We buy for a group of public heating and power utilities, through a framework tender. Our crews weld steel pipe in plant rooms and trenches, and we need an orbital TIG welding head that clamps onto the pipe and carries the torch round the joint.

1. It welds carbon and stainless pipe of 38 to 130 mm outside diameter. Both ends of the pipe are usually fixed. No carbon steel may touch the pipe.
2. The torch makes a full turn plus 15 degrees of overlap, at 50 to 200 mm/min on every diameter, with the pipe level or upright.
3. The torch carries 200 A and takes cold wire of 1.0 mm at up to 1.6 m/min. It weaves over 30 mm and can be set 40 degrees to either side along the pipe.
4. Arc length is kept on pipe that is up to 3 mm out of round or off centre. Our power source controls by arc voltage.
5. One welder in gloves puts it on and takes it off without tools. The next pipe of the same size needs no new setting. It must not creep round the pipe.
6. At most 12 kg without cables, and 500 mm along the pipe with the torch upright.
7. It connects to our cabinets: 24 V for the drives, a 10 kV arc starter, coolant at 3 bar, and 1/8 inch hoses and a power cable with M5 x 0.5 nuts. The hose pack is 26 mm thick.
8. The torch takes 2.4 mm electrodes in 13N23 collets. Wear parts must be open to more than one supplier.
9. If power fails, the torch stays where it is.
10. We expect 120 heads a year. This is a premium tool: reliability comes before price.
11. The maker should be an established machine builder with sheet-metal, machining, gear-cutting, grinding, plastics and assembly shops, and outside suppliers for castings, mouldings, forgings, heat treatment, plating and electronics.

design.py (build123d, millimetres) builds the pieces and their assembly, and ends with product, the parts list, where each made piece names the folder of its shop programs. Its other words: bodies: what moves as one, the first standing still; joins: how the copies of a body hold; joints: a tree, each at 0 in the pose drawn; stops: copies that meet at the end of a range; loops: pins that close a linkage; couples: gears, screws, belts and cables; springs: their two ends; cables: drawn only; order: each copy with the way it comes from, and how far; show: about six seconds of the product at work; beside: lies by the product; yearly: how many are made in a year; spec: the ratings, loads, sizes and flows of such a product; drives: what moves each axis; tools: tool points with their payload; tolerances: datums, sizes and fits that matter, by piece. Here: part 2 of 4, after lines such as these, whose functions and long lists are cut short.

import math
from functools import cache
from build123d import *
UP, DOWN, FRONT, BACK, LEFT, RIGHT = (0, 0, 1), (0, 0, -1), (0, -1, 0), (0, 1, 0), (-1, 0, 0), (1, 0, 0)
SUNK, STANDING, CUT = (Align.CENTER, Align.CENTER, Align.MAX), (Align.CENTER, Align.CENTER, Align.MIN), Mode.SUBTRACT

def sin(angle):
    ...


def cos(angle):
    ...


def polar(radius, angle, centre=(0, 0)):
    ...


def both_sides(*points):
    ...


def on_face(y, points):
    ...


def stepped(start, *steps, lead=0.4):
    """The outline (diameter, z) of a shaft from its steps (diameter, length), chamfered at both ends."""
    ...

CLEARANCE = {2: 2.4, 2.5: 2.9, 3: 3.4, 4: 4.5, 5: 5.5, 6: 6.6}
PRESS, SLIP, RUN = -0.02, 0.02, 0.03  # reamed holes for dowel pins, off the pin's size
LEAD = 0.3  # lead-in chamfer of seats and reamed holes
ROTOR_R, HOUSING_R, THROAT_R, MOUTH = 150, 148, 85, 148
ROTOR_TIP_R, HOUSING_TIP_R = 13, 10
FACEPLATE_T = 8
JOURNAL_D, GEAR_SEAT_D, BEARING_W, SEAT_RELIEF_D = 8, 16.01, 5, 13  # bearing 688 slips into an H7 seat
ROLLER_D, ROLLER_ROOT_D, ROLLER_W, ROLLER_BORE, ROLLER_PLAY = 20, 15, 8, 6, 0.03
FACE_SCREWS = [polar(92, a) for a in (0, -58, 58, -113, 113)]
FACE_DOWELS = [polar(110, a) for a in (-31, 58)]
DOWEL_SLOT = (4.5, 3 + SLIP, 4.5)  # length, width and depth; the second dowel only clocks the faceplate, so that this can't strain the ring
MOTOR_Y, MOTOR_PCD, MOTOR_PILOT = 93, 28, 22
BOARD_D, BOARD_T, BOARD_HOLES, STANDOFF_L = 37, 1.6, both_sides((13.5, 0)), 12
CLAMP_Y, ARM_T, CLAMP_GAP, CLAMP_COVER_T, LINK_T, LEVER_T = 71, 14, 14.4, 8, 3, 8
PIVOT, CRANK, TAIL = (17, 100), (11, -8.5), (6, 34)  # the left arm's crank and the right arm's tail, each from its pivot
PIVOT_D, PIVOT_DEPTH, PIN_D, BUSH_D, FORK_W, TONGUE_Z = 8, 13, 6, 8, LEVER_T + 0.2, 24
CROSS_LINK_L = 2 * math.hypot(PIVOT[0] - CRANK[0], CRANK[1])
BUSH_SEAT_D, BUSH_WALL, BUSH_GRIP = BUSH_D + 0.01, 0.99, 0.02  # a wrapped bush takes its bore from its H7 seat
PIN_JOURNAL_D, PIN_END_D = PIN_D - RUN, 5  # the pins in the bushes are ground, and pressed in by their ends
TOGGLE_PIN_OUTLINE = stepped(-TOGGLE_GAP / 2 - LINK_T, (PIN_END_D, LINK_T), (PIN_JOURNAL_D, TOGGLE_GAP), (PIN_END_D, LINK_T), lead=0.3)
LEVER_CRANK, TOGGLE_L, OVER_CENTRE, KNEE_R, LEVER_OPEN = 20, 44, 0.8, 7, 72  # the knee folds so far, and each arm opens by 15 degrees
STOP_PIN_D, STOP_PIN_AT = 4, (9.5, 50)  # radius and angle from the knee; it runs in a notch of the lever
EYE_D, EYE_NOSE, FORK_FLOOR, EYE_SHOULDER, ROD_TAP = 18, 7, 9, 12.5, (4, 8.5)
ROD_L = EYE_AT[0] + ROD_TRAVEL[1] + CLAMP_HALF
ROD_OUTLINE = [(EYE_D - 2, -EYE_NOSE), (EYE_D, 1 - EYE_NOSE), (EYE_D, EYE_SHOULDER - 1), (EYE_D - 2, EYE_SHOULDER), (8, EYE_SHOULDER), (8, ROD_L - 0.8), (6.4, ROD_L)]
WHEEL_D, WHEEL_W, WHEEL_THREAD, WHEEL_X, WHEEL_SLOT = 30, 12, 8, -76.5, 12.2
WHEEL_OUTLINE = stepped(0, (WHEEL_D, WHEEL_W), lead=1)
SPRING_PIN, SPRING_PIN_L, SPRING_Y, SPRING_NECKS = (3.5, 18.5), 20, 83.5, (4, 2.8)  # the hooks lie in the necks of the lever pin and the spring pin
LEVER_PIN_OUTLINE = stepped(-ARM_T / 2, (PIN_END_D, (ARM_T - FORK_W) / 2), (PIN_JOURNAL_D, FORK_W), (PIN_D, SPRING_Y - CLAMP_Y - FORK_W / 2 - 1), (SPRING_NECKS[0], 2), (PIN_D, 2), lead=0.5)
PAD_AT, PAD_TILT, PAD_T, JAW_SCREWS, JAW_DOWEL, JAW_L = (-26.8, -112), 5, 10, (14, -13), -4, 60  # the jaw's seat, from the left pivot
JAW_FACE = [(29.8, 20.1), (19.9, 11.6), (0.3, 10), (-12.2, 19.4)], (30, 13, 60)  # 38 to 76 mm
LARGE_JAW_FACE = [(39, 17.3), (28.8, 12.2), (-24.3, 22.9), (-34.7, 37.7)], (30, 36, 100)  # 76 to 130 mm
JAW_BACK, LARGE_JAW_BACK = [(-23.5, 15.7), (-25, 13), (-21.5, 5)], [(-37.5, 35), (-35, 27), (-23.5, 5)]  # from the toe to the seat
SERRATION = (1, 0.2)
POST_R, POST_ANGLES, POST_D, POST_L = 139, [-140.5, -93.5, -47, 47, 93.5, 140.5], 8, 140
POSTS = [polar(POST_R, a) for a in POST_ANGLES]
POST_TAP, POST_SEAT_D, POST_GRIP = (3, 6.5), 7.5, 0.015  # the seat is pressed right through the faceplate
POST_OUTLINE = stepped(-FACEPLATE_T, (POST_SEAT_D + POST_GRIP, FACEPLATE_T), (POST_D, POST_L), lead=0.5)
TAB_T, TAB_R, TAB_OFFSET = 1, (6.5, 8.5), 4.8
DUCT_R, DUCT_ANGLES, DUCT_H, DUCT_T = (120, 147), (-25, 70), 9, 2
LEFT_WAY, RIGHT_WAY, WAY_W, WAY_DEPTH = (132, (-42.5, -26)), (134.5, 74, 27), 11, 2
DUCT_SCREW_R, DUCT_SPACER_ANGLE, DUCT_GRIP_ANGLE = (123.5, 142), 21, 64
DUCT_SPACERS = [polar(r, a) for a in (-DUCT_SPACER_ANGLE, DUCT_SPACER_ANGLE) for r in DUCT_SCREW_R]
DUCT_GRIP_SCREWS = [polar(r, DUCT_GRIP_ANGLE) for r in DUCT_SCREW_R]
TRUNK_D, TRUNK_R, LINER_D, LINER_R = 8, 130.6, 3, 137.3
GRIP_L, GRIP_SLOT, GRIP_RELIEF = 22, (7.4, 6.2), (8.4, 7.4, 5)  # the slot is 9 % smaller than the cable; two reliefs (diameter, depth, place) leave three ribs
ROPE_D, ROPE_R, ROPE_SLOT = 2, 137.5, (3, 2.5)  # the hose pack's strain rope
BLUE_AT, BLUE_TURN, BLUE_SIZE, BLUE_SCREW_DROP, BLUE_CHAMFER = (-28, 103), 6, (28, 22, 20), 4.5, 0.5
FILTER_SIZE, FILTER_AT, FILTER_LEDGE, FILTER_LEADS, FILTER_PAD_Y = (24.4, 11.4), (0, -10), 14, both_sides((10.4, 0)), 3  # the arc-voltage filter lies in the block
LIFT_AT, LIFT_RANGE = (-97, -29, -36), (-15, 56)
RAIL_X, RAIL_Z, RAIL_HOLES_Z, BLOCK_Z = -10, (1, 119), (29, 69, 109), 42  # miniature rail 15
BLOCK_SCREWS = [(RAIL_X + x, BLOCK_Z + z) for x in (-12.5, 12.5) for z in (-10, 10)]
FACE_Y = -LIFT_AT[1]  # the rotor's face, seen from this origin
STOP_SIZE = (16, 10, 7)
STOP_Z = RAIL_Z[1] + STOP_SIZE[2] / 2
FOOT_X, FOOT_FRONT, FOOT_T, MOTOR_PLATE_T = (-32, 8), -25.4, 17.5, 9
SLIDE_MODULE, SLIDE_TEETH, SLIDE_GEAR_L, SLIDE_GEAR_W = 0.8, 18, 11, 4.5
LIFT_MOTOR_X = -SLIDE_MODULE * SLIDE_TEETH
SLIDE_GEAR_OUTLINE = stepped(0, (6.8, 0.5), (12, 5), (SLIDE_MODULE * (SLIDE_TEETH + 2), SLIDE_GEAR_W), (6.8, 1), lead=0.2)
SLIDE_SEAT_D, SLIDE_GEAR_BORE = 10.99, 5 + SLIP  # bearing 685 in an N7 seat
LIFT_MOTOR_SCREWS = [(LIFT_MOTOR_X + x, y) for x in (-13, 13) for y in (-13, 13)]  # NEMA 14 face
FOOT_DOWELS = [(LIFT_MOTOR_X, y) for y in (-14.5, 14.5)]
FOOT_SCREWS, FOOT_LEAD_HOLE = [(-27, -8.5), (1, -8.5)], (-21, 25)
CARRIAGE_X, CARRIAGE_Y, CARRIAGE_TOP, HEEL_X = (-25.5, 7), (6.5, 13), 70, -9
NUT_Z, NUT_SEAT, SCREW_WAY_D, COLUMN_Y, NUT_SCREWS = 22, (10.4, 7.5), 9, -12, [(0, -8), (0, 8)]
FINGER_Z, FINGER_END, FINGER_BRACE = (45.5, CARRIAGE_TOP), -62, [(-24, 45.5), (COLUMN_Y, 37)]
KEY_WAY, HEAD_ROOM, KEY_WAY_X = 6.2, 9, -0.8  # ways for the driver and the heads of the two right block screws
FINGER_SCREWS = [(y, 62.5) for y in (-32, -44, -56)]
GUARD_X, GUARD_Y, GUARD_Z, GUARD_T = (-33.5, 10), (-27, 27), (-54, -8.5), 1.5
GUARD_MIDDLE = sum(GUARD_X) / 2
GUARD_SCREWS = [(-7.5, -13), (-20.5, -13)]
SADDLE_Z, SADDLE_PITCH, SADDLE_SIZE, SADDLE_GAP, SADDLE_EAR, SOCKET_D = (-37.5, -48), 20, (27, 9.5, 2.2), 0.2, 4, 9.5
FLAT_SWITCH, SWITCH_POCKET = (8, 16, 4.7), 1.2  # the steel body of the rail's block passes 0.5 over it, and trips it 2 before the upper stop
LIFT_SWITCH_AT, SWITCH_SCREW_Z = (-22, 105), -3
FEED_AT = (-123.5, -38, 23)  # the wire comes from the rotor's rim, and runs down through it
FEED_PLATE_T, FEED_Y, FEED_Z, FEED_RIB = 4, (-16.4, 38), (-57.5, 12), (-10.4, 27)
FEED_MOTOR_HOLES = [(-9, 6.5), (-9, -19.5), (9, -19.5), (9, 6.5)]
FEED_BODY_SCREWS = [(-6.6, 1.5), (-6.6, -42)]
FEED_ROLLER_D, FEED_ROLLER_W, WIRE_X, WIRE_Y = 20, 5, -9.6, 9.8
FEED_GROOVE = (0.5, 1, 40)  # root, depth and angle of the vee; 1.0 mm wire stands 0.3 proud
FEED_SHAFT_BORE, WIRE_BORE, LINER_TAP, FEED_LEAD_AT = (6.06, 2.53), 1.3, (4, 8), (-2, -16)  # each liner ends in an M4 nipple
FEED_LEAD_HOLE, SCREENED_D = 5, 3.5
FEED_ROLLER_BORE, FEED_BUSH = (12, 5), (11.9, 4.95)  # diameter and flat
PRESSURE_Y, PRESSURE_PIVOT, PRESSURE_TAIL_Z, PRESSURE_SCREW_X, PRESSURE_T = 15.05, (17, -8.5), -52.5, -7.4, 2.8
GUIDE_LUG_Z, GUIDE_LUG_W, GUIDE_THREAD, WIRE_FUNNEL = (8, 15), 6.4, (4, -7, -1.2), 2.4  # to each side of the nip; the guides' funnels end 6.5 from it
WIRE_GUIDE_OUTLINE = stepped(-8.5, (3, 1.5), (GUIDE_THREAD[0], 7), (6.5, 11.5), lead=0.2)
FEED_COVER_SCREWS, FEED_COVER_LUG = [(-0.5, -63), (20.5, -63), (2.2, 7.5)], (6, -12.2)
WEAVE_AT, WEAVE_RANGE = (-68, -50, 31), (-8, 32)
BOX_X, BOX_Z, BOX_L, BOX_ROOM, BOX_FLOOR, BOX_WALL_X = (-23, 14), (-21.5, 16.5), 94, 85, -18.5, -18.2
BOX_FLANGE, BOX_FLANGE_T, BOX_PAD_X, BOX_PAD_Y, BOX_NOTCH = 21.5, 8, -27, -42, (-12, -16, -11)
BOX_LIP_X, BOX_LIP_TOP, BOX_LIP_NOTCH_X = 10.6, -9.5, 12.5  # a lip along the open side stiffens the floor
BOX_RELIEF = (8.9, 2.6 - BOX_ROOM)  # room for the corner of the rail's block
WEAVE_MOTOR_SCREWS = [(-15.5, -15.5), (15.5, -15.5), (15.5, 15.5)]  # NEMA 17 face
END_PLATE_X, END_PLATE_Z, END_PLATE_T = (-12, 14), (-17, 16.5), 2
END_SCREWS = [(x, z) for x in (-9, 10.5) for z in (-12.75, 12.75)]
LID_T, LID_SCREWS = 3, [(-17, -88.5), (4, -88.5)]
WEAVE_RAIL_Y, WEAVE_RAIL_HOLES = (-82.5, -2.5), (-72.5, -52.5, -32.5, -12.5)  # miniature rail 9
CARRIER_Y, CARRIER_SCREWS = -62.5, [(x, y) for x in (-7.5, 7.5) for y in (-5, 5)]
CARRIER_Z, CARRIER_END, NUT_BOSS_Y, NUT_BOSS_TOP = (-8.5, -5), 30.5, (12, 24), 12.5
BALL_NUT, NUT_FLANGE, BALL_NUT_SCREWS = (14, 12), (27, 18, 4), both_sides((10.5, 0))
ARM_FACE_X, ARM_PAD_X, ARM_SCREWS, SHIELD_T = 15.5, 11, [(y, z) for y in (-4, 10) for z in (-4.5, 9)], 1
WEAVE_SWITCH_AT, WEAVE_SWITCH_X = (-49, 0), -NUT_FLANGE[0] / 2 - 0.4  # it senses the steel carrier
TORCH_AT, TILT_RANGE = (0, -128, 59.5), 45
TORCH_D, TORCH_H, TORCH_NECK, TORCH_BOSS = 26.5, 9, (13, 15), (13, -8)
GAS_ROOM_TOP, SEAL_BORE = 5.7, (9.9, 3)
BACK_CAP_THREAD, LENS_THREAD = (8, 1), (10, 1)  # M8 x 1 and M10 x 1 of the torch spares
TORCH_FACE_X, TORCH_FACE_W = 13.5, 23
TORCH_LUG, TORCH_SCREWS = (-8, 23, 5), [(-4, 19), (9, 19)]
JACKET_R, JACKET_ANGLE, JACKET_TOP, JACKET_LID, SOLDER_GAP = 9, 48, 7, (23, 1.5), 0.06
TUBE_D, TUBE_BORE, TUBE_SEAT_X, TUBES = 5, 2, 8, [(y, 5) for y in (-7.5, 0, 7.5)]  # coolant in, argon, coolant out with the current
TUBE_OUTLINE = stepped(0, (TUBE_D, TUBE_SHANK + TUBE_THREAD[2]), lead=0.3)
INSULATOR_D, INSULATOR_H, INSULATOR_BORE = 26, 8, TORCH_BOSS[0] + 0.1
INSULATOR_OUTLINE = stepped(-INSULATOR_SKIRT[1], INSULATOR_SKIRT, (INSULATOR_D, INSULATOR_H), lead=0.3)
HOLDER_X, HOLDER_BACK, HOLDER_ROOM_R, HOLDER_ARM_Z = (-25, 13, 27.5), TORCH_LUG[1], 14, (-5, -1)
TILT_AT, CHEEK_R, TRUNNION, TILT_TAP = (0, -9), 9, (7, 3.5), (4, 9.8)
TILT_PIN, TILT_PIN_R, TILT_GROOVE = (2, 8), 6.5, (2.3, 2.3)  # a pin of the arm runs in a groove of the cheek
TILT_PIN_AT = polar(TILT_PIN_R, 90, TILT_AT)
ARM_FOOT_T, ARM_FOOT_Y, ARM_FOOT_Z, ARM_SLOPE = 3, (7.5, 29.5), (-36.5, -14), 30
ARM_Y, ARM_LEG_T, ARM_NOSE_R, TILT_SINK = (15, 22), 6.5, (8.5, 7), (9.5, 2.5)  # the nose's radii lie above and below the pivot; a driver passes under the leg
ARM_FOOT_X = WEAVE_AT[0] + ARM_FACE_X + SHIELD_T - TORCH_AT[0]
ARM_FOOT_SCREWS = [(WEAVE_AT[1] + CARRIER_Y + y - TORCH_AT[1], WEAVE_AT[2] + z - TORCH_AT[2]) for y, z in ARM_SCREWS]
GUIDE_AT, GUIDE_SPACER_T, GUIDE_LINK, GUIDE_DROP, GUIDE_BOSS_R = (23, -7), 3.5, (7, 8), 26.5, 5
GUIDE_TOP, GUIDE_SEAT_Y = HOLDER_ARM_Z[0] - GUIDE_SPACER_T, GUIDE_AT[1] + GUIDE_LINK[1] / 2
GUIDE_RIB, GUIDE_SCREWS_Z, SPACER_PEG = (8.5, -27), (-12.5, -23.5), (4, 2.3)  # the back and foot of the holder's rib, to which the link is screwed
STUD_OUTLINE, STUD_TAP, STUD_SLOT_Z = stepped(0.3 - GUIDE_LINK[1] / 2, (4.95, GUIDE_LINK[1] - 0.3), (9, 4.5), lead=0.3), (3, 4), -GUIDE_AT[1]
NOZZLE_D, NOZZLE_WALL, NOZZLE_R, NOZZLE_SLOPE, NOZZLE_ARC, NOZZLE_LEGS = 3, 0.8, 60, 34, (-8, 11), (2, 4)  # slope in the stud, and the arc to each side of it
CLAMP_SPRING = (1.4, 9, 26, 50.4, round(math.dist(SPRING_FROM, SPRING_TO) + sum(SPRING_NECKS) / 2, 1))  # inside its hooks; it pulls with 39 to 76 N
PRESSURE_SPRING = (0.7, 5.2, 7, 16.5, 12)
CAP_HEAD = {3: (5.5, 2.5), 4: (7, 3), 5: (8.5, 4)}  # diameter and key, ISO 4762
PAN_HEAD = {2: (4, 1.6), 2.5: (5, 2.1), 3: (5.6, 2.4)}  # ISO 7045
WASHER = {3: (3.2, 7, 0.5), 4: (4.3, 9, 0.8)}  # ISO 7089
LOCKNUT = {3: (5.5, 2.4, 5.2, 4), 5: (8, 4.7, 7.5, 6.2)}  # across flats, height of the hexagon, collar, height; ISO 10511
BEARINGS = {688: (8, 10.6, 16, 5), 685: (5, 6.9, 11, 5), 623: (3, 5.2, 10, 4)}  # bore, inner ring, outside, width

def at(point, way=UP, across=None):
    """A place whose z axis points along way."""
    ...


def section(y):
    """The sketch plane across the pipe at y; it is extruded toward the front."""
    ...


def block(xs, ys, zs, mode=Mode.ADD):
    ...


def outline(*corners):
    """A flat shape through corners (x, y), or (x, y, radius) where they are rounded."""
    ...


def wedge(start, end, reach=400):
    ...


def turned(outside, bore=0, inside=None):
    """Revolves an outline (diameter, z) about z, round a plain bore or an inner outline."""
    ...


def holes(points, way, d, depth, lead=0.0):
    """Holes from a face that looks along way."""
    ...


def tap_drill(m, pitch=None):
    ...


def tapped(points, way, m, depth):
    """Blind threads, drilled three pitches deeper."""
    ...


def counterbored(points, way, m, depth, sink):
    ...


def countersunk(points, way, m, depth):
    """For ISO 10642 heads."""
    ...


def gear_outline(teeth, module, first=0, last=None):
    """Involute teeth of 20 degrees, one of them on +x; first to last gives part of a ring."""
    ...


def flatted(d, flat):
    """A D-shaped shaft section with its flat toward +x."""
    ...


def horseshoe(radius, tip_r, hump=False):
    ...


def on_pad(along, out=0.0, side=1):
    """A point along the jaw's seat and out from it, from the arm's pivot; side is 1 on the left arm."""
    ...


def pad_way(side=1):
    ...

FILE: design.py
def clamp_arm(side):
    """Origin on the pivot. The left arm has its crank below the pivot; the right one has its crank above, and a tail."""
    crank = (side * CRANK[0], side * CRANK[1])
    if side > 0:
        head = [(17.5, -15, 6.4), (17.5, -4, 6.4), (5, 10, 9), (-6, 10, 9)]
    else:
        head = [(-4, -11, 9), (-17.5, 4, 6.4), (-17.5, 15, 6.4), (-6, 15, 6.1), (0, 41, 6.5), (13.5, 41, 6.5), (13.5, 5, 30)]
    limb = [(side * -22.5, -15, 30), (side * -31, -60, 100), (*on_pad(15, -PAD_T, side), 20), (*on_pad(-23, -PAD_T, side), 3), on_pad(-23, 0, side), (*on_pad(22, 0, side), 4),
            (side * -17.5, -53, 60), (side * -10.5, -15, 6.1)]
    with BuildPart() as arm:
        extrude(section(ARM_T / 2) * outline(*head, *limb), ARM_T)
        holes([(0, ARM_T / 2, 0)], BACK, PIVOT_D + RUN, ARM_T, LEAD)
        holes(on_face(ARM_T / 2, [crank]), BACK, PIN_D + RUN, ARM_T, LEAD)
        countersunk(on_face(0, [on_pad(s, -PAD_T, side) for s in JAW_SCREWS]), pad_way(side), 4, PAD_T)
        holes(on_face(0, [on_pad(JAW_DOWEL, -PAD_T, side)]), pad_way(side), 3 + PRESS, PAD_T)
        if side < 0:
            for way in (-1, 1):
                block((-15, 15), sorted((way * LEVER_T / 2, way * ARM_T)), (TONGUE_Z, 2 * TAIL[1]), CUT)
            holes(on_face(LEVER_T / 2, [TAIL]), BACK, BUSH_SEAT_D, LEVER_T, LEAD)
            holes(on_face(ARM_T / 2, [SPRING_PIN]), BACK, 4 + PRESS, 10, LEAD)
    return arm.part


def make_left_arm():
    return clamp_arm(1)


def make_right_arm():
    return clamp_arm(-1)


def jaw_face(face):
    """Its upper flank, root and lower flank."""
    (lip, upper, lower, toe), (upper_r, root_r, lower_r) = [on_pad(*p) for p in face[0]], face[1]
    with BuildLine():
        return [RadiusArc(lip, upper, upper_r), RadiusArc(upper, lower, -root_r), RadiusArc(lower, toe, lower_r)]


def serrations(face):
    """The corner (x, z) of each notch in the flanks, and the way (up or down) in which it opens toward the root."""
    pitch, land = SERRATION
    for flank, way in zip(jaw_face(face)[::2], (-1, 1)):
        count = int(flank.length / pitch)
        for k in range(count):
            inner, outer = sorted((flank @ ((k + share) / count) for share in (land / 2, 1 - land / 2)), key=lambda p: p.X)
            yield round(inner.X, 2), round(outer.Y, 2), way


def plain_jaw(face, back):
    """Origin on the left arm's pivot."""
    arcs, (tip, hollow_start, hollow_end) = jaw_face(face), (on_pad(*p) for p in back)
    lip, toe = on_pad(*face[0][0]), on_pad(*face[0][-1])
    with BuildPart() as piece:
        with BuildSketch(section(JAW_L / 2)):
            with BuildLine():
                add(arcs)
                Polyline(toe, tip, hollow_start)
                SagittaArc(hollow_start, hollow_end, -1)
                Polyline(hollow_end, on_pad(-22), on_pad(20), polar(2.5, -65, lip), lip)
            make_face()
        extrude(amount=JAW_L)
        holes(on_face(0, [on_pad(JAW_DOWEL)]), pad_way(), 3 + SLIP, 4)
        holes(on_face(0, [on_pad(JAW_SCREWS[0])]), pad_way(), 4, 15)
        tapped(on_face(0, [on_pad(JAW_SCREWS[1])]), pad_way(), 4, 5.5)
    return piece.part


def jaw(face, back):
    blank, notches, size = plain_jaw(face, back), list(serrations(face)), SERRATION[0]
    with BuildPart() as piece:
        add(blank)
        with BuildSketch(section(JAW_L / 2)):
            with Locations(*((x + size / 2, z + way * size / 2) for x, z, way in notches)):
                Rectangle(size, size)
        extrude(amount=JAW_L, mode=CUT)
    return piece.part


@cache
def make_jaw():
    return jaw(JAW_FACE, JAW_BACK)


@cache
def make_large_jaw():
    return jaw(LARGE_JAW_FACE, LARGE_JAW_BACK)


def make_clamp_lever():
    """Origin on its pin in the eye rod. Shut, the nose of its notch holds the knee past centre. Its faces run between the links and in the fork, so they are milled."""
    knee, (reach, shut), play = (LEVER_CRANK, OVER_CENTRE), STOP_PIN_AT, 0.3
    spare = math.degrees(play / 2 / reach)
    with BuildPart() as lever:
        with BuildSketch():
            with BuildLine():
                Line((1, 18), (-13.5, 60))
                ThreePointArc((-13.5, 60), (-32, 97), (-56.5, 119.5))
                ThreePointArc((-56.5, 119.5), (-61.7, 118.2), (-60.5, 113))
                ThreePointArc((-60.5, 113), (-38, 92), (-21.5, 57.5))
                Polyline((-21.5, 57.5), (-KNEE_R, 12), (-KNEE_R, 0), polar(KNEE_R, 140, knee), polar(reach + 1.3, 80, knee), polar(reach + 1.3, 55, knee),
                         knee, polar(reach + 1.3, shut - LEVER_OPEN - 5, knee), (1, 18))
            make_face()
            SlotCenterPoint((knee[0] / 2, knee[1] / 2), knee, 2 * KNEE_R)
            SlotArc(Edge.make_three_point_arc(*(polar(reach, a, knee) for a in (shut - spare, shut - LEVER_OPEN / 2, shut - LEVER_OPEN + spare))), STOP_PIN_D + play, mode=CUT)
        extrude(amount=LEVER_T)
        holes([(0, 0, LEVER_T), (*knee, LEVER_T)], UP, BUSH_SEAT_D, LEVER_T, LEAD)
    return lever.part


def make_lever_pin():
    with BuildPart() as pin:
        turned(LEVER_PIN_OUTLINE)
    return pin.part


@cache
def make_toggle_pin():
    """Its shoulders space the links."""
    with BuildPart() as pin:
        turned(TOGGLE_PIN_OUTLINE)
    return pin.part


def make_cross_link():
    with BuildPart() as link:
        with BuildSketch():
            SlotCenterToCenter(CROSS_LINK_L, 12)
        extrude(amount=LINK_T)
        holes(both_sides((CROSS_LINK_L / 2, 0, LINK_T)), UP, PIN_D + PRESS, LINK_T)
    return link.part


def make_toggle_link():
    """Origin on the knee."""
    tail, stop = (TOGGLE_L, -OVER_CENTRE), polar(*STOP_PIN_AT)
    with BuildPart() as link:
        with BuildSketch():
            SlotCenterPoint((tail[0] / 2, tail[1] / 2), tail, 12)
            SlotCenterPoint((stop[0], stop[1] / 2), stop, 2 * STOP_PIN_D)
        extrude(amount=LINK_T)
        holes([(0, 0, LINK_T), (*tail, LINK_T)], UP, PIN_END_D + PRESS, LINK_T)
        holes([(*stop, LINK_T)], UP, STOP_PIN_D + PRESS, LINK_T)
    return link.part


def make_eye_rod():
    """Origin on its pin, z along its M8 stem; the lever lies in its fork."""
    with BuildPart() as rod:
        turned(ROD_OUTLINE)
        for side in (-1, 1):
            block(sorted((side * ARM_T / 2, side * EYE_D)), (-EYE_D, EYE_D), (-EYE_NOSE, EYE_SHOULDER), CUT)
        block((-FORK_W / 2, FORK_W / 2), (-EYE_D, EYE_D), (-EYE_NOSE, FORK_FLOOR), CUT)
        holes([(ARM_T / 2, 0, 0)], RIGHT, PIN_D + PRESS, ARM_T / 2)
        holes([(-ARM_T / 2, 0, 0)], LEFT, PIN_END_D + PRESS, ARM_T / 2)
        tapped([(0, 0, ROD_L)], UP, *ROD_TAP)
    return rod.part


def make_adjusting_wheel():
    """Knurled, tapped M8."""
    with BuildPart() as wheel:
        turned(WHEEL_OUTLINE, bore=WHEEL_THREAD)
    return wheel.part


# ================================================================ Rotor
def faceplate_taps():
    """The M3 holes for the cable cover, the cable block, the rail, its stop and the home switch."""
    slide = [*((RAIL_X, z) for z in (*RAIL_HOLES_Z, STOP_Z)), (LIFT_SWITCH_AT[0], LIFT_SWITCH_AT[1] + SWITCH_SCREW_Z)]
    return [*DUCT_SPACERS, *DUCT_GRIP_SCREWS, BLUE_AT, *((LIFT_AT[0] + x, LIFT_AT[2] + z) for x, z in slide)]


def faceplate_rear_screws():
    """The countersunk screws that hold the slide's foot and the feeder."""
    return [*((LIFT_AT[0] + x, LIFT_AT[2] + z) for x, z in FOOT_SCREWS), *((FEED_AT[0] + x, FEED_AT[2] + z) for x, z in FEED_BODY_SCREWS)]


def make_faceplate():
    with BuildPart() as plate:
        extrude(section(FACEPLATE_T) * horseshoe(ROTOR_R, ROTOR_TIP_R), FACEPLATE_T)
        counterbored(on_face(0, FACE_SCREWS), FRONT, 4, FACEPLATE_T, 4.1)
        holes(on_face(FACEPLATE_T, FACE_DOWELS[:1]), BACK, 3 + SLIP, FACEPLATE_T, LEAD)
        with BuildSketch(section(FACEPLATE_T)):
            with Locations(FACE_DOWELS[1]):
                SlotOverall(*DOWEL_SLOT[:2], rotation=(Vector(FACE_DOWELS[1]) - Vector(FACE_DOWELS[0])).get_signed_angle(Vector(RIGHT)))
        extrude(amount=DOWEL_SLOT[2], mode=CUT)
        with BuildSketch(section(WAY_DEPTH)):
            (radius, (start, end)), (middle, angle, length) = LEFT_WAY, RIGHT_WAY
            SlotArc(Edge.make_three_point_arc(*(polar(radius, a) for a in (start, (start + end) / 2, end))), WAY_W)
            with Locations(polar(middle, angle)):
                RectangleRounded(length, WAY_W, 2.1, rotation=-angle)
        extrude(amount=WAY_DEPTH, mode=CUT)
        holes(on_face(0, POSTS), FRONT, POST_SEAT_D + PRESS, FACEPLATE_T)
        with BuildSketch(section(SWITCH_POCKET)):
            with Locations((LIFT_AT[0] + LIFT_SWITCH_AT[0], LIFT_AT[2] + LIFT_SWITCH_AT[1])):
                RectangleRounded(FLAT_SWITCH[0] + 0.2, FLAT_SWITCH[1] + 4.2, 2.1)
        extrude(amount=SWITCH_POCKET, mode=CUT)
        holes(on_face(0, faceplate_taps()), FRONT, 3, FACEPLATE_T)
        countersunk(on_face(FACEPLATE_T, faceplate_rear_screws()), BACK, 4, FACEPLATE_T)
    return plate.part


@cache
def make_post():
    with BuildPart() as post:
        turned(POST_OUTLINE)
        tapped([(0, 0, POST_L)], UP, *POST_TAP)
    return post.part


@cache
def make_tab():
    small, large = TAB_R
    lean = math.degrees(math.asin((large - small) / TAB_OFFSET))
    near, far = polar(small, 90 + lean), polar(large, 90 + lean, (0, TAB_OFFSET))
    with BuildPart() as tab:
        with BuildSketch():
            Circle(small)
            with Locations((0, TAB_OFFSET)):
                Circle(large)
            add(outline(near, far, (-far[0], far[1]), (-near[0], near[1])))
            Circle(CLEARANCE[3] / 2, mode=CUT)
        extrude(amount=TAB_T)
    return tab.part


def make_cable_cover():
    """Origin on the pipe axis."""
    with BuildPart() as cover:
        with BuildSketch() as shape:
            Circle(DUCT_R[1])
            Circle(DUCT_R[0], mode=CUT)
            add(wedge(*DUCT_ANGLES), mode=Mode.INTERSECT)
            fillet([v for v in shape.vertices() if abs(v.Y) > 1], 3)
        extrude(amount=DUCT_T)
        holes([(*p, DUCT_T) for p in (*DUCT_SPACERS, *DUCT_GRIP_SCREWS)], UP, CLEARANCE[3], DUCT_T)
        holes([(*POSTS[3], DUCT_T)], UP, POST_D + 0.6, DUCT_T)
    return cover.part


def make_cable_grip():
    """Squeezes the control cable onto the faceplate, and leads the hose pack's strain rope; origin on its inner screw, y outward."""
    span, cable_y, rope_y = (r - DUCT_SCREW_R[0] for r in (DUCT_SCREW_R[1], TRUNK_R, ROPE_R))
    with BuildPart() as grip:
        block((-GRIP_L / 2, GRIP_L / 2), (-3.4, span + 3.4), (0, DUCT_H))
        with Locations((0, cable_y, 0)):
            Box(GRIP_L, *GRIP_SLOT, align=STANDING, mode=CUT)
        holes(both_sides((GRIP_RELIEF[2], cable_y, 0)), DOWN, *GRIP_RELIEF[:2])
        with Locations((0, rope_y, DUCT_H)):
            Box(GRIP_L, *ROPE_SLOT, align=SUNK, mode=CUT)
        holes([(0, 0, DUCT_H), (0, span, DUCT_H)], UP, CLEARANCE[3], DUCT_H)
    return grip.part


def make_cable_block():
    """The blue block; origin on its screw. The arc-voltage filter and its two leads are potted in its back."""
    (width, height, depth), (long, wide) = BLUE_SIZE, (size + 0.6 for size in FILTER_SIZE)
    with BuildPart() as housing:
        block((-width / 2, width / 2), (BLUE_SCREW_DROP - height, BLUE_SCREW_DROP), (0, depth))
        chamfer(housing.edges().group_by(Axis.Z)[-1], BLUE_CHAMFER)
        with BuildSketch():
            with Locations(FILTER_AT):
                RectangleRounded(long, wide, 2.1)
            with Locations(*FILTER_LEADS):
                Rectangle(4.2, -2 * FILTER_AT[1])
        extrude(amount=FILTER_LEDGE, mode=CUT)
        with BuildSketch():  # room for the solder joints
            with Locations(FILTER_AT):
                RectangleRounded(long - 3, wide, 2.1)
        extrude(amount=depth - 3, mode=CUT)
        counterbored([(0, 0, depth)], UP, 3, depth, 2)
    return housing.part


def make_filter_board():
    with BuildPart() as board:
        with BuildSketch():
            RectangleRounded(*FILTER_SIZE, 2)
        extrude(amount=BOARD_T)
    return board.part


# ================================================================ Arc-height slide
def make_slide_foot():
    seat_z = SLIDE_GEAR_L - FOOT_T
    with BuildPart() as foot:
        extrude(outline((FOOT_X[0], FOOT_FRONT, 2), (FOOT_X[1], FOOT_FRONT, 2), (FOOT_X[1], FACE_Y), (FOOT_X[0], FACE_Y)), -FOOT_T)
        with BuildSketch(Plane.XY.offset(-FOOT_T)):  # gear room
            SlotCenterPoint((0, 0), (-LIFT_MOTOR_X, 0), 17)
        extrude(amount=SLIDE_GEAR_L, mode=CUT)
        holes([(0, 0, seat_z)], DOWN, SLIDE_SEAT_D, BEARING_W, LEAD)
        holes([(0, 0, 0)], UP, 9, FOOT_T)
        holes([(LIFT_MOTOR_X, 0, 0)], UP, 7.5, FOOT_T)
        holes([(*FOOT_LEAD_HOLE, 0)], UP, 3.4, FOOT_T)
        holes([(*p, -FOOT_T) for p in FOOT_DOWELS], DOWN, 3 + PRESS, 6, LEAD)
        counterbored([(*p, 0) for p in LIFT_MOTOR_SCREWS], UP, 3, FOOT_T, 5)
        tapped(on_face(FACE_Y, FOOT_SCREWS), BACK, 4, 9.2)
        tapped([(FEED_AT[0] - LIFT_AT[0] + x, FOOT_FRONT, FEED_AT[2] - LIFT_AT[2] + z) for x, z in FEED_COVER_SCREWS[:2]], FRONT, 3, 5.5)
        tapped([(FOOT_X[0], y, z) for y, z in GUARD_SCREWS], LEFT, 3, 5.5)
    return foot.part


def make_motor_plate():
    """Origin on the lead screw, in its top."""
    with BuildPart() as plate:
        block(FOOT_X, (-18, 18), (-MOTOR_PLATE_T, 0))
        holes([(0, 0, 0)], UP, SLIDE_SEAT_D, BEARING_W, LEAD)
        holes([(0, 0, 0)], UP, 9, BEARING_W + 0.5)
        holes([(LIFT_MOTOR_X, 0, 0)], UP, 7.5, MOTOR_PLATE_T)
        holes([(LIFT_MOTOR_X, 0, -MOTOR_PLATE_T)], DOWN, MOTOR_PILOT + 0.05, 2.2, LEAD)
        holes([(*p, 0) for p in LIFT_MOTOR_SCREWS], UP, CLEARANCE[3], MOTOR_PLATE_T)
        holes([(*p, 0) for p in FOOT_DOWELS], UP, 3 + SLIP, MOTOR_PLATE_T, LEAD)
    return plate.part


@cache
def make_slide_gear():
    teeth_z = SLIDE_GEAR_OUTLINE[5][1]
    with BuildPart() as wheel:
        turned([(min(d, 12), z) for d, z in SLIDE_GEAR_OUTLINE], bore=SLIDE_GEAR_BORE)
        with BuildSketch(Plane.XY.offset(teeth_z)):
            add(gear_outline(SLIDE_TEETH, SLIDE_MODULE))
            Circle(4, mode=CUT)
        extrude(amount=SLIDE_GEAR_W)
        holes([(6, 0, 3)], RIGHT, 3, 6)
    return wheel.part


def make_height_carriage():
    """A plate on the rail's block, with a heel as low stop, a column round the lead screw and a deep finger for the weave box."""
    half, pad_x, (face, back) = CARRIAGE_X[1], WEAVE_AT[0] + BOX_PAD_X + 1 - LIFT_AT[0], CARRIAGE_Y
    lower, upper = (z for _, z in BLOCK_SCREWS[2:])
    with BuildPart() as carriage:
        block(CARRIAGE_X, CARRIAGE_Y, (NUT_Z, CARRIAGE_TOP))
        block((CARRIAGE_X[0], HEEL_X), CARRIAGE_Y, (-LIFT_RANGE[0], NUT_Z))
        block((-half, half), (COLUMN_Y, face), (NUT_Z, CARRIAGE_TOP))
        extrude(Plane.YZ.offset(-half) * outline((FINGER_END, FINGER_Z[1]), (FINGER_END, FINGER_Z[0]), *FINGER_BRACE, (COLUMN_Y, FINGER_Z[1])), half + pad_x)
        with BuildSketch(Plane.YZ.offset(KEY_WAY_X)):
            with Locations((face, lower), (face, upper)):
                RectangleRounded(face - COLUMN_Y + 2, HEAD_ROOM, 1.6, align=(Align.MAX, Align.CENTER))
            with Locations((face, upper)):
                Rectangle(face - FINGER_END, KEY_WAY, align=(Align.MAX, Align.CENTER))
        extrude(amount=half - KEY_WAY_X, mode=CUT)
        holes(on_face(back, BLOCK_SCREWS), BACK, CLEARANCE[3], back - face)
        holes([(0, 0, NUT_Z)], DOWN, *NUT_SEAT)
        tapped([(*p, NUT_Z) for p in NUT_SCREWS], DOWN, 3, 5.5)
        holes([(0, 0, CARRIAGE_TOP)], UP, SCREW_WAY_D, CARRIAGE_TOP - NUT_Z)
        holes([(-half, *p) for p in FINGER_SCREWS], LEFT, CLEARANCE[4], 2 * half)
    return carriage.part


def make_rail_stop():
    width, depth, height = STOP_SIZE
    with BuildPart() as stop:
        block((-width / 2, width / 2), (-height / 2, height / 2), (0, depth))
        holes([(0, 0, depth)], UP, CLEARANCE[3], depth)
    return stop.part

def make_motor_guard():
    """The leads from the socket's tail enter its open bottom."""
    (left, right), (front, back), (bottom, top) = GUARD_X, GUARD_Y, GUARD_Z
    t = GUARD_T
    with BuildPart() as guard:
        extrude(Plane.XY.offset(bottom) * outline((left, back), (left, front, 2 * t), (right, front, 2 * t), (right, back), (right - t, back), (right - t, front + t, t), (left + t, front + t, t), (left + t, back)), top - bottom)
        with BuildSketch(section(front + t)):
            with Locations(*((GUARD_MIDDLE, top - 3.2 - 5.2 * k) for k in range(4))):
                SlotOverall(27, 2)
        extrude(amount=t, mode=CUT)
        with BuildSketch(Plane.YZ.offset(left)):
            with Locations(*((y, top - 10 - 5.8 * k) for y in (-11, 11) for k in range(6))):
                SlotOverall(14, 2)
        extrude(amount=right - left, mode=CUT)
        holes(on_face(front, saddle_holes()), FRONT, CLEARANCE[3], t)
        holes([(left, y, z) for y, z in GUARD_SCREWS], LEFT, CLEARANCE[3], t)
    return guard.part


def saddle_holes():
    return [(GUARD_MIDDLE + side * SADDLE_PITCH / 2, z) for z in SADDLE_Z for side in (-1, 1)]


@cache
def make_saddle():
    """Its feet stand clear of the face, so that the screws draw its arch onto the socket."""
    width, length, foot = SADDLE_SIZE
    with BuildPart() as saddle:
        with BuildSketch(section(length / 2)):
            Rectangle(width, foot, align=(Align.CENTER, Align.MIN))
            for d, mode in ((SOCKET_D + 2.6, Mode.ADD), (SOCKET_D, CUT)):
                with Locations((0, SOCKET_D / 2)):
                    Circle(d / 2, mode=mode)
                    Rectangle(d, SOCKET_D, align=(Align.CENTER, Align.MAX), mode=mode)
            split(bisect_by=Plane.XZ.offset(-SADDLE_GAP), keep=Keep.BOTTOM)
        extrude(amount=length)
        chamfer([edge for edge in saddle.edges().filter_by(Axis.Z).group_by(Axis.Y)[-1] if abs(edge.center().X) > SADDLE_PITCH / 2], SADDLE_EAR)
        holes(both_sides((SADDLE_PITCH / 2, 0, foot)), UP, CLEARANCE[3], foot)
    return saddle.part


# ================================================================ Wire feeder
def make_feeder_body():
    face, (rib_x, rib_y) = -FEED_PLATE_T, FEED_RIB
    with BuildPart() as body:
        block((face, 0), FEED_Y, FEED_Z)
        block((rib_x, face), (rib_y, FEED_Y[1]), FEED_Z)
        block((0, FEED_COVER_LUG[0]), (FEED_Y[0], FEED_COVER_LUG[1]), (FEED_Z[1] - 8, FEED_Z[1]))
        for side in (-1, 1):
            block((WIRE_X - GUIDE_LUG_W / 2, 0), (WIRE_Y - GUIDE_LUG_W / 2, WIRE_Y + GUIDE_LUG_W / 2), sorted(side * z for z in GUIDE_LUG_Z))
            holes([(WIRE_X, WIRE_Y, side * GUIDE_LUG_Z[1])], (0, 0, side), GUIDE_THREAD[0], GUIDE_LUG_Z[1] - GUIDE_LUG_Z[0])
            holes([(WIRE_X, WIRE_Y, side * GUIDE_LUG_Z[1])], (0, 0, side), GUIDE_THREAD[0] + 0.2, 2)  # for the run-out of the guide's thread
        holes([(face, 0, 0)], LEFT, 10.1, FEED_PLATE_T, LEAD)
        countersunk([(face, y, z) for y, z in FEED_MOTOR_HOLES[:3]], LEFT, 3, FEED_PLATE_T)
        holes([(face, *PRESSURE_PIVOT)], LEFT, 3, FEED_PLATE_T)
        holes([(face, *FEED_LEAD_AT)], LEFT, FEED_LEAD_HOLE, FEED_PLATE_T, LEAD)
        holes(on_face(FEED_Y[1], FEED_BODY_SCREWS), BACK, 4, FEED_Y[1] - rib_y)
        holes([(PRESSURE_SCREW_X, FEED_Y[1], PRESSURE_TAIL_Z)], BACK, 3, FEED_Y[1] - rib_y)
        holes(on_face(FEED_Y[0], FEED_COVER_SCREWS[2:]), FRONT, 3, FEED_COVER_LUG[1] - FEED_Y[0])
    return body.part


def feed_roller_outline():
    (root, depth, angle), rim = FEED_GROOVE, stepped(-FEED_ROLLER_W / 2, (FEED_ROLLER_D, FEED_ROLLER_W), lead=0.3)
    mouth, floor = root / 2 + depth * sin(angle / 2) / cos(angle / 2), FEED_ROLLER_D - 2 * depth
    return [*rim[:2], (FEED_ROLLER_D, -mouth), (floor, -root / 2), (floor, root / 2), (FEED_ROLLER_D, mouth), *rim[2:]]


def make_feed_roller():
    """Its vee wedges the wire, and so pulls with about 50 N."""
    with BuildPart() as roller:
        turned(feed_roller_outline())
        extrude(flatted(*FEED_ROLLER_BORE), FEED_ROLLER_W, both=True, mode=CUT)
    return roller.part


def make_roller_bush():
    """Insulates the roller from the motor's shaft."""
    with BuildPart() as bush:
        extrude(flatted(*FEED_BUSH), FEED_ROLLER_W / 2, both=True)
        extrude(flatted(*FEED_SHAFT_BORE), FEED_ROLLER_W, both=True, mode=CUT)
    return bush.part


def make_pressure_lever():
    face, (y, z), tail = -FEED_PLATE_T - 0.1, PRESSURE_PIVOT, PRESSURE_TAIL_Z
    boss = face - WIRE_X - BEARINGS[623][3] / 2
    with BuildPart() as lever:
        extrude(Plane.YZ.offset(face) * outline((PRESSURE_Y - 3, 3.5, 2.5), (y + 4, 3.5, 3), (y + 4, z - 4, 4), (y + 2, z - 24), (y + 2, tail - 4), (y - 2, tail - 4), (y - 2, z - 12), (y - 3.6, z, 4), (PRESSURE_Y - 3, -2)), -PRESSURE_T)
        block((FEED_RIB[0], face), (y - 2, y + 2), (tail - 4, tail + 4))
        with Locations(at((face, PRESSURE_Y, 0), LEFT)):
            Cylinder(2.5, boss, align=STANDING)
        holes([(face, y, z)], RIGHT, 4 + RUN, PRESSURE_T)
        holes([(face, PRESSURE_Y, 0)], RIGHT, 3, boss)
        holes([(PRESSURE_SCREW_X, y + 2, tail)], BACK, 3.8, 4)
    return lever.part


def make_wire_guide():
    with BuildPart() as guide:
        turned(WIRE_GUIDE_OUTLINE, bore=WIRE_BORE)
        with Locations((0, 0, WIRE_GUIDE_OUTLINE[0][1])):
            Cone(WIRE_FUNNEL / 2, 0, WIRE_FUNNEL * cos(30), align=STANDING, mode=CUT)
        tapped([(0, 0, WIRE_GUIDE_OUTLINE[-1][1])], UP, *LINER_TAP)
    return guide.part


def make_feeder_cover():
    with BuildPart() as cover:
        extrude(outline((-6.9, -66.5, 4), (24, -66.5), (24, -32), (18.5, -30), (18.5, 13), (2.5, 13, 4), (-6.9, -1.5, 4)), GUARD_T)
        holes([(*p, GUARD_T) for p in FEED_COVER_SCREWS], UP, CLEARANCE[3], GUARD_T)
    return cover.part


# ================================================================ Weave slide
def make_weave_box():
    (left, right), (bottom, top), f = BOX_X, BOX_Z, BOX_FLANGE
    finger_top = LIFT_AT[2] + FINGER_Z[1] - WEAVE_AT[2]
    with BuildPart() as box:
        block(BOX_X, (-BOX_L, 0), BOX_Z)
        extrude(section(BOX_FLANGE_T) * outline((left, -f), (f - 4, -f), (f, 4 - f), (f, f - 4), (f - 4, f), (left, f)), BOX_FLANGE_T)
        block((BOX_PAD_X, left), (BOX_PAD_Y, BOX_FLANGE_T), (bottom, 11))  # its ledge rests on the carriage's finger
        block((BOX_PAD_X, BOX_PAD_X + 1), (BOX_PAD_Y, BOX_FLANGE_T), (bottom, finger_top), CUT)
        for level, side, corner in ((BOX_LIP_TOP, f, ()), (BOX_FLOOR, BOX_LIP_X, (4.1,))):
            extrude(Plane.XY.offset(level) * outline((BOX_WALL_X, 0, 4.1), (BOX_WALL_X, -BOX_ROOM, 4.1), (side, -BOX_ROOM), (side, 0, *corner)), top - level, mode=CUT)
        holes([(*BOX_RELIEF, top)], UP, 6.2, top - BOX_FLOOR)
        block((BOX_LIP_NOTCH_X, right), (BOX_NOTCH[1], 0), BOX_Z, CUT)  # room for a motor screw's head
        extrude(Plane.YZ.offset(BOX_PAD_X) * outline((BOX_NOTCH[1], bottom), (0, bottom), (0, BOX_NOTCH[2], 1.6), (*BOX_NOTCH[1:], 1.6)), BOX_NOTCH[0] - BOX_PAD_X, mode=CUT)  # a motor screw goes in here
        extrude(section(END_PLATE_T - BOX_L) * outline((END_PLATE_X[0], END_PLATE_Z[0], 2.1), (right, END_PLATE_Z[0]), (right, top), (END_PLATE_X[0], top)), END_PLATE_T, mode=CUT)
        holes([(0, BOX_FLANGE_T, 0)], BACK, MOTOR_PILOT + 0.05, BOX_FLANGE_T, LEAD)
        holes(on_face(BOX_FLANGE_T, WEAVE_MOTOR_SCREWS), BACK, CLEARANCE[3], BOX_FLANGE_T)
        holes(on_face(-BOX_L, WEAVE_MOTOR_SCREWS[:1]), FRONT, 4.2, 14, 0.6)  # for the key
        holes([(0, END_PLATE_T - BOX_L, 0)], FRONT, SLIDE_SEAT_D, BOX_L - BOX_ROOM, LEAD)  # the screw's floating bearing
        holes(on_face(-BOX_L, END_SCREWS), FRONT, 2.5, BOX_L - BOX_ROOM + 1.5)
        tapped([(*p, top) for p in LID_SCREWS], UP, 3, 6)
        tapped(both_sides((SADDLE_PITCH / 2, BOX_FLANGE_T / 2, f)), UP, 3, 7)
        holes([(0, y, bottom) for y in WEAVE_RAIL_HOLES], DOWN, 3, BOX_FLOOR - bottom)
        holes([(BOX_PAD_X, LIFT_AT[1] + y - WEAVE_AT[1], LIFT_AT[2] + z - WEAVE_AT[2]) for y, z in FINGER_SCREWS], LEFT, 4, BOX_WALL_X - BOX_PAD_X)
        holes([(left, *WEAVE_SWITCH_AT)], LEFT, 5, BOX_WALL_X - left)  # M5 x 0.5 for the home switch
    return box.part


def make_end_plate():
    (left, right), (bottom, top) = END_PLATE_X, END_PLATE_Z
    with BuildPart() as plate:
        extrude(outline((left + 0.2, bottom + 0.2, 2.1), (right, bottom + 0.2), (right, top), (left + 0.2, top)), END_PLATE_T)
        holes([(*p, END_PLATE_T) for p in END_SCREWS], UP, CLEARANCE[2.5], END_PLATE_T)
    return plate.part


def make_weave_lid():
    (left, right), top = BOX_X, BOX_Z[1]
    with BuildPart() as lid:
        block((left, right + 1.5), (-BOX_L, -4), (top, top + LID_T))
        block((right + 0.1, right + 1.5), (-BOX_L, -4), (top - 3, top))
        countersunk([(*p, top + LID_T) for p in LID_SCREWS], UP, 3, LID_T)
    return lid.part


def make_weave_carrier():
    """Origin on the ball screw, over the middle of the rail's block. A roof over the nut's flange is the rear stop."""
    (bottom, deck), (front, seat), half = CARRIER_Z, NUT_BOSS_Y, NUT_FLANGE[0] / 2
    with BuildPart() as carrier:
        block((-10.5, ARM_FACE_X), (-9, front), CARRIER_Z)
        block((-half, half), NUT_BOSS_Y, (bottom, NUT_BOSS_TOP))
        block((-half, half), (seat, CARRIER_END), (NUT_FLANGE[1] / 2 + 0.2, NUT_BOSS_TOP))
        extrude(Plane.XY.offset(bottom) * outline((ARM_PAD_X, -9), (ARM_FACE_X, -9), (ARM_FACE_X, seat), (0, seat), (0, front), (ARM_PAD_X, front, 3.1)), NUT_BOSS_TOP - bottom)
        holes([(0, seat, 0)], BACK, BALL_NUT[0] + SLIP, seat - front, LEAD)
        tapped(on_face(seat, BALL_NUT_SCREWS), BACK, 3, 7)
        holes([(*p, bottom) for p in CARRIER_SCREWS], DOWN, CLEARANCE[3], deck - bottom)
        for pair, depth in ((ARM_SCREWS[:2], ARM_FACE_X - ARM_PAD_X), (ARM_SCREWS[2:], 6)):
            holes([(ARM_FACE_X, *p) for p in pair], RIGHT, 3, depth)
    return carrier.part


def make_spatter_shield():
    with BuildPart() as shield:
        extrude(outline((-22, -9, 1), (26, -9, 1), (26, 13, 1), (-22, 13, 1)), SHIELD_T)
        holes([(*p, SHIELD_T) for p in ARM_SCREWS], UP, CLEARANCE[3], SHIELD_T)
    return shield.part


# ================================================================ Torch
def make_torch_arm():
    """A slanted bar on a foot with four screws; its leg reaches forward to the tilt pivot."""
    (front, back), (low, high), (y, z), face = ARM_Y, ARM_FOOT_Z, TILT_AT, HOLDER_X[0]
    root, leg, (upper, lower) = ARM_FOOT_X + ARM_FOOT_T, face - ARM_LEG_T, ARM_NOSE_R
    rise = (face - root) * sin(ARM_SLOPE) / cos(ARM_SLOPE)
    with BuildPart() as arm:
        block((root, face), ARM_Y, (low, high + rise))
        with BuildSketch(Plane.YZ.offset(leg)):
            add(outline((front, z - lower), (front, high + rise), (y - upper, high + rise, upper), (y - upper, z - lower, lower)))
        extrude(amount=ARM_LEG_T)
        extrude(section(back) * outline((root, low), (face, low + rise), (face, high + rise), (root, high)), back - y + upper, mode=Mode.INTERSECT)
        block((ARM_FOOT_X, root), ARM_FOOT_Y, ARM_FOOT_Z)
        holes([(ARM_FOOT_X, *p) for p in ARM_FOOT_SCREWS], LEFT, CLEARANCE[3], ARM_FOOT_T)
        holes([(face, y, z)], RIGHT, TRUNNION[0] + SLIP, ARM_LEG_T, LEAD)
        holes([(leg, y, z)], LEFT, *TILT_SINK)
        holes([(face, *TILT_PIN_AT)], RIGHT, TILT_PIN[0] + PRESS, ARM_LEG_T)
    return arm.part


def make_torch_holder():
    """A half collar behind the cup, which insulates the torch and the wire guide from the slides. One screw locks its cheek to the arm."""
    (left, middle, right), (y, z), (width, thick) = HOLDER_X, TILT_AT, GUIDE_LINK
    sweep_angle = TILT_RANGE - math.degrees((TILT_GROOVE[0] - TILT_PIN[0]) / 2 / TILT_PIN_R)
    with BuildPart() as holder:
        block((left, middle), (y, HOLDER_BACK), (z - CHEEK_R, 0))
        with Locations(at((left, y, z), RIGHT)):
            Cylinder(CHEEK_R, -HOLDER_ROOM_R - left, align=STANDING)
            Cylinder(TRUNNION[0] / 2 - RUN, TRUNNION[1], align=SUNK)
        extrude(Plane.XY.offset(GUIDE_TOP) * outline((middle, y), (HOLDER_ROOM_R, y), (HOLDER_ROOM_R, GUIDE_SEAT_Y), (right, GUIDE_SEAT_Y), (right, HOLDER_BACK, 8), (middle, HOLDER_BACK)), HOLDER_ARM_Z[1] - GUIDE_TOP)
        block((HOLDER_ROOM_R, right), (GUIDE_SEAT_Y - thick - 1, GUIDE_SEAT_Y), HOLDER_ARM_Z)
        block((GUIDE_AT[0] - width / 2, GUIDE_AT[0] + width / 2), (GUIDE_SEAT_Y, GUIDE_RIB[0]), (GUIDE_RIB[1], GUIDE_TOP))
        holes([(0, 0, 0)], UP, 2 * HOLDER_ROOM_R, CHEEK_R - z)
        with BuildSketch(Plane.YZ.offset(left)):
            SlotArc(Edge.make_three_point_arc(*(polar(TILT_PIN_R, 90 + a, TILT_AT) for a in (-sweep_angle, 0, sweep_angle))), TILT_GROOVE[0])
        extrude(amount=TILT_GROOVE[1], mode=CUT)
        tapped([(left - TRUNNION[1], y, z)], LEFT, *TILT_TAP)
        tapped([(*p, 0) for p in TORCH_SCREWS], UP, 3, 8)
        holes([(GUIDE_AT[0], GUIDE_RIB[0], height) for height in GUIDE_SCREWS_Z], BACK, CLEARANCE[3], GUIDE_RIB[0] - GUIDE_SEAT_Y)
        holes([(*GUIDE_AT, HOLDER_ARM_Z[0])], DOWN, SPACER_PEG[0] + 0.1, SPACER_PEG[1] + 0.2)
    return holder.part


def make_torch_body():
    """Argon enters the middle; the coolant runs round it in a groove that a lid closes."""
    with BuildPart() as body:
        with BuildSketch():
            Circle(TORCH_D / 2)
            Rectangle(TORCH_FACE_X, TORCH_FACE_W, align=(Align.MIN, Align.CENTER))
        extrude(amount=TORCH_H)
        block((TORCH_LUG[0], TORCH_FACE_X), (0, TORCH_LUG[1]), (0, TORCH_LUG[2]))
        Cylinder(TORCH_NECK[0] / 2, TORCH_NECK[1], align=STANDING)
        holes([(0, 0, 0)], DOWN, JACKET_LID[0] + SOLDER_GAP, JACKET_LID[1])
        with Locations((0, 0, TORCH_BOSS[1])):
            Cylinder(TORCH_BOSS[0] / 2, JACKET_LID[1] - TORCH_BOSS[1], align=STANDING)
        with BuildSketch():
            SlotArc(Edge.make_three_point_arc(*(polar(JACKET_R, a) for a in (90 + JACKET_ANGLE, 270, 90 - JACKET_ANGLE))), 3.1)
        extrude(amount=JACKET_TOP, mode=CUT)
        holes([(0, 0, TORCH_NECK[1])], UP, BACK_CAP_THREAD[0], TORCH_NECK[1])
        holes([(0, 0, TORCH_NECK[1])], UP, *SEAL_BORE, LEAD)
        holes([(0, 0, TORCH_BOSS[1])], DOWN, tap_drill(*LENS_THREAD), GAS_ROOM_TOP - TORCH_BOSS[1])
        holes([(0, 0, TORCH_BOSS[1])], DOWN, LENS_THREAD[0], 9.5)
        holes([(*p, TORCH_LUG[2]) for p in TORCH_SCREWS], UP, CLEARANCE[3], TORCH_LUG[2])
        for y, z in TUBES:
            holes([(TORCH_FACE_X, y, z)], RIGHT, TUBE_D + 0.05, TORCH_FACE_X - TUBE_SEAT_X)
            holes([(TORCH_FACE_X, y, z)], RIGHT, TUBE_BORE, 8.5 if y else 10)
    return body.part


def make_jacket_lid():
    with BuildPart() as lid:
        turned([(JACKET_LID[0], 0), JACKET_LID], bore=TORCH_BOSS[0] + SOLDER_GAP)
    return lid.part


def make_torch_tube():
    """A hose, or the water-cooled power cable, screws onto it after it is soldered in."""
    with BuildPart() as tube:
        turned(TUBE_OUTLINE, bore=TUBE_BORE)
    return tube.part


def make_insulating_ring():
    with BuildPart() as ring:
        turned(INSULATOR_OUTLINE, bore=INSULATOR_BORE)
    return ring.part


def make_guide_spacer():
    """Caps the guide link toward the live torch body; origin on its peg."""
    with BuildPart() as spacer:
        block((-7.5, 4), (-GUIDE_LINK[1] / 2, GUIDE_LINK[1] / 2), (0, GUIDE_SPACER_T))
        Cylinder(SPACER_PEG[0] / 2, GUIDE_SPACER_T + SPACER_PEG[1], align=STANDING)
    return spacer.part


def make_guide_link():
    """Origin on the nozzle's stud."""
    width, thick = GUIDE_LINK
    with BuildPart() as link:
        with BuildSketch(section(thick / 2)):
            Rectangle(width, GUIDE_DROP, align=(Align.CENTER, Align.MIN))
            Circle(GUIDE_BOSS_R)
        extrude(amount=thick)
        holes([(0, -thick / 2, 0)], FRONT, 5 + SLIP, thick, LEAD)
        holes([(GUIDE_BOSS_R, 0, 0)], RIGHT, 2, GUIDE_BOSS_R)
        tapped([(0, thick / 2, z - GUIDE_TOP + GUIDE_DROP) for z in GUIDE_SCREWS_Z], BACK, 3, 5.3)
    return link.part


def make_nozzle_stud():
    """The nozzle is soldered into the slot in its head, and it turns in the link to aim it; z points to the back."""
    with BuildPart() as stud:
        turned(STUD_OUTLINE)
        with BuildSketch(Plane.XY.offset(STUD_SLOT_Z - NOZZLE_D / 2)):
            SlotArc(Edge.make_three_point_arc(*(polar(NOZZLE_R, a, (0, -NOZZLE_R)) for a in (-8, 0, 8))), NOZZLE_D + 0.1)
        extrude(amount=NOZZLE_D, mode=CUT)
        tapped([(0, 0, STUD_OUTLINE[0][1])], DOWN, *STUD_TAP)
    return stud.part


def on_nozzle(angle, straight=0):
    """A point of the nozzle's arc, or so far along its tangent."""
    return polar(straight, 90 - angle, polar(NOZZLE_R, 180 - angle, (0, NOZZLE_R)))


def make_wire_nozzle():
    """Origin in the stud; the tip points to -x."""
    (start, end), (tip, tail) = NOZZLE_ARC, NOZZLE_LEGS
    with BuildPart() as nozzle:
        with BuildLine() as path:
            first = Line(on_nozzle(start, -tip), on_nozzle(start))
            ThreePointArc(on_nozzle(start), (0, 0), on_nozzle(end))
            Line(on_nozzle(end), on_nozzle(end, tail))
        with BuildSketch(Plane(first @ 0, z_dir=first % 0)):
            Circle(NOZZLE_D / 2)
            Circle(NOZZLE_D / 2 - NOZZLE_WALL, mode=CUT)
        sweep(path=path.line)
    return nozzle.part


# ================================================================ Springs
def coil(wire, outer, _coils, _free, fitted):
    with BuildPart() as spring:
        turned([(outer, 0), (outer, fitted)], bore=outer - 2 * wire)
    return spring.part


def make_clamp_spring():
    return coil(*CLAMP_SPRING)


def make_pressure_spring():
    return coil(*PRESSURE_SPRING)


# ================================================================ Standard parts
def hexagon(across, z, height, mode=Mode.ADD):
    with BuildSketch(Plane.XY.offset(z)) as shape:
        RegularPolygon(across / 2, 6, major_radius=False)
    extrude(shape.sketch, height, mode=mode)


def shank(m, length):
    return [(0.8 * m, -length), (m, 0.1 * m - length)]


@cache
def make_cap_screw(m, length):
    head, key = CAP_HEAD[m]
    with BuildPart() as screw:
        turned([*shank(m, length), (m, 0), (head, 0), (head, 0.9 * m), (head - 0.2 * m, m)])
        hexagon(key, m, -0.55 * m, CUT)
    return screw.part


@cache
def make_pan_screw(m, length):
    head, height = PAN_HEAD[m]
    with BuildPart() as screw:
        turned([*shank(m, length), (m, 0), (head, 0), (head, 0.45 * height), (0.85 * head, 0.8 * height), (0.57 * head, height)])
        with Locations(Location((0, 0, height), 0), Location((0, 0, height), 90)):
            Box(0.55 * head, 0.13 * head, 0.6 * height, align=SUNK, mode=CUT)
    return screw.part


@cache
def make_button_screw(m, length):
    with BuildPart() as screw:
        turned([*shank(m, length), (m, 0), (1.9 * m, 0), (1.9 * m, 0.08 * m), (1.6 * m, 0.33 * m), (0.85 * m, 0.55 * m)])
        hexagon(2 * m / 3, 0.55 * m, -0.35 * m, CUT)
    return screw.part


@cache
def make_countersunk_screw(m, length):
    with BuildPart() as screw:
        turned([*shank(m, length), (m, -0.62 * m), (2.24 * m, 0)])
        hexagon(0.5 * m + 0.5, 0, -0.4 * m, CUT)
    return screw.part


def make_set_screw(m, length):
    with BuildPart() as screw:
        turned([*shank(m, length), (m, 0)])
        hexagon(m / 2, 0, -0.4 * m, CUT)
    return screw.part


def make_shoulder_screw():
    """DIN 923 M3 x 3; its shoulder stands on z = 0."""
    with BuildPart() as screw:
        turned([*shank(3, 4.5), (3, 0), (4, 0), (4, 3), (7, 3), (7, 4.8)])
        block((-0.4, 0.4), (-4, 4), (3.9, 4.8), CUT)
    return screw.part


@cache
def make_dowel(d, length):
    with BuildPart() as pin:
        turned(stepped(0, (d, length), lead=0.1 * d))
    return pin.part


def make_anchor_pin(length):
    """A spring's hook lies in the neck, 5 from the end."""
    with BuildPart() as pin:
        turned(stepped(0, (4, length - 5.7), (SPRING_NECKS[1], 1.4), (4, 4.3)))
    return pin.part


@cache
def make_toggle_bush():
    with BuildPart() as bush:
        turned(stepped(0, (BUSH_SEAT_D + BUSH_GRIP, LEVER_T), lead=0.3), bore=BUSH_SEAT_D - 2 * BUSH_WALL)
    return bush.part


def make_washer(m):
    bore, outside, thick = WASHER[m]
    with BuildPart() as washer:
        turned([(outside, 0), (outside, thick)], bore=bore)
    return washer.part


@cache
def make_locknut(m):
    across, flats, collar, height = LOCKNUT[m]
    with BuildPart() as nut:
        turned([(collar, 0), (collar, 0.9 * height), (0.85 * collar, height)])
        hexagon(across, 0, flats)
        holes([(0, 0, 0)], DOWN, m, height)
    return nut.part


def make_thin_nut():
    with BuildPart() as nut:
        hexagon(8, 0, 2.5)
        holes([(0, 0, 0)], DOWN, 5, 2.5)
    return nut.part


def make_standoff():
    with BuildPart() as standoff:
        turned([*shank(2.5, 6), (2.5, 0)])
        hexagon(5, 0, STANDOFF_L)
        holes([(0, 0, STANDOFF_L)], UP, 2.5, 6)
    return standoff.part


def make_spacer():
    with BuildPart() as spacer:
        turned([(6, 0), (6, DUCT_H)], bore=3.2)
    return spacer.part


@cache
def make_inner_ring(size):
    bore, ring, _, width = BEARINGS[size]
    with BuildPart() as inner:
        turned([(ring, 0), (ring, width)], inside=[(bore + 0.4, 0), (bore, 0.2), (bore, width - 0.2), (bore + 0.4, width)])
    return inner.part


@cache
def make_outer_ring(size):
    _, ring, outside, width = BEARINGS[size]
    rim, shield = outside - 1.8, ring + 0.1
    with BuildPart() as outer:
        turned([(outside, 0), (outside, width)], inside=[(rim, 0), (rim, 0.3), (shield, 0.3), (shield, width - 0.3), (rim, width - 0.3), (rim, width)])
    return outer.part


@cache
def make_roller_hub():
    with BuildPart() as hub:
        turned([(9, 0), (9, ROLLER_W)], inside=[(ROLLER_BORE + 0.5, 0), (ROLLER_BORE, 0.25), (ROLLER_BORE, ROLLER_W - 0.25), (ROLLER_BORE + 0.5, ROLLER_W)])
    return hub.part


@cache
def make_roller_wheel():
    middle, groove = ROLLER_W / 2, (ROLLER_D - ROLLER_ROOT_D) / 2
    with BuildPart() as wheel:
        turned([(ROLLER_D, 0.5), (ROLLER_D, middle - groove), (ROLLER_ROOT_D, middle), (ROLLER_D, middle + groove), (ROLLER_D, ROLLER_W - 0.5)], bore=9.1)
    return wheel.part
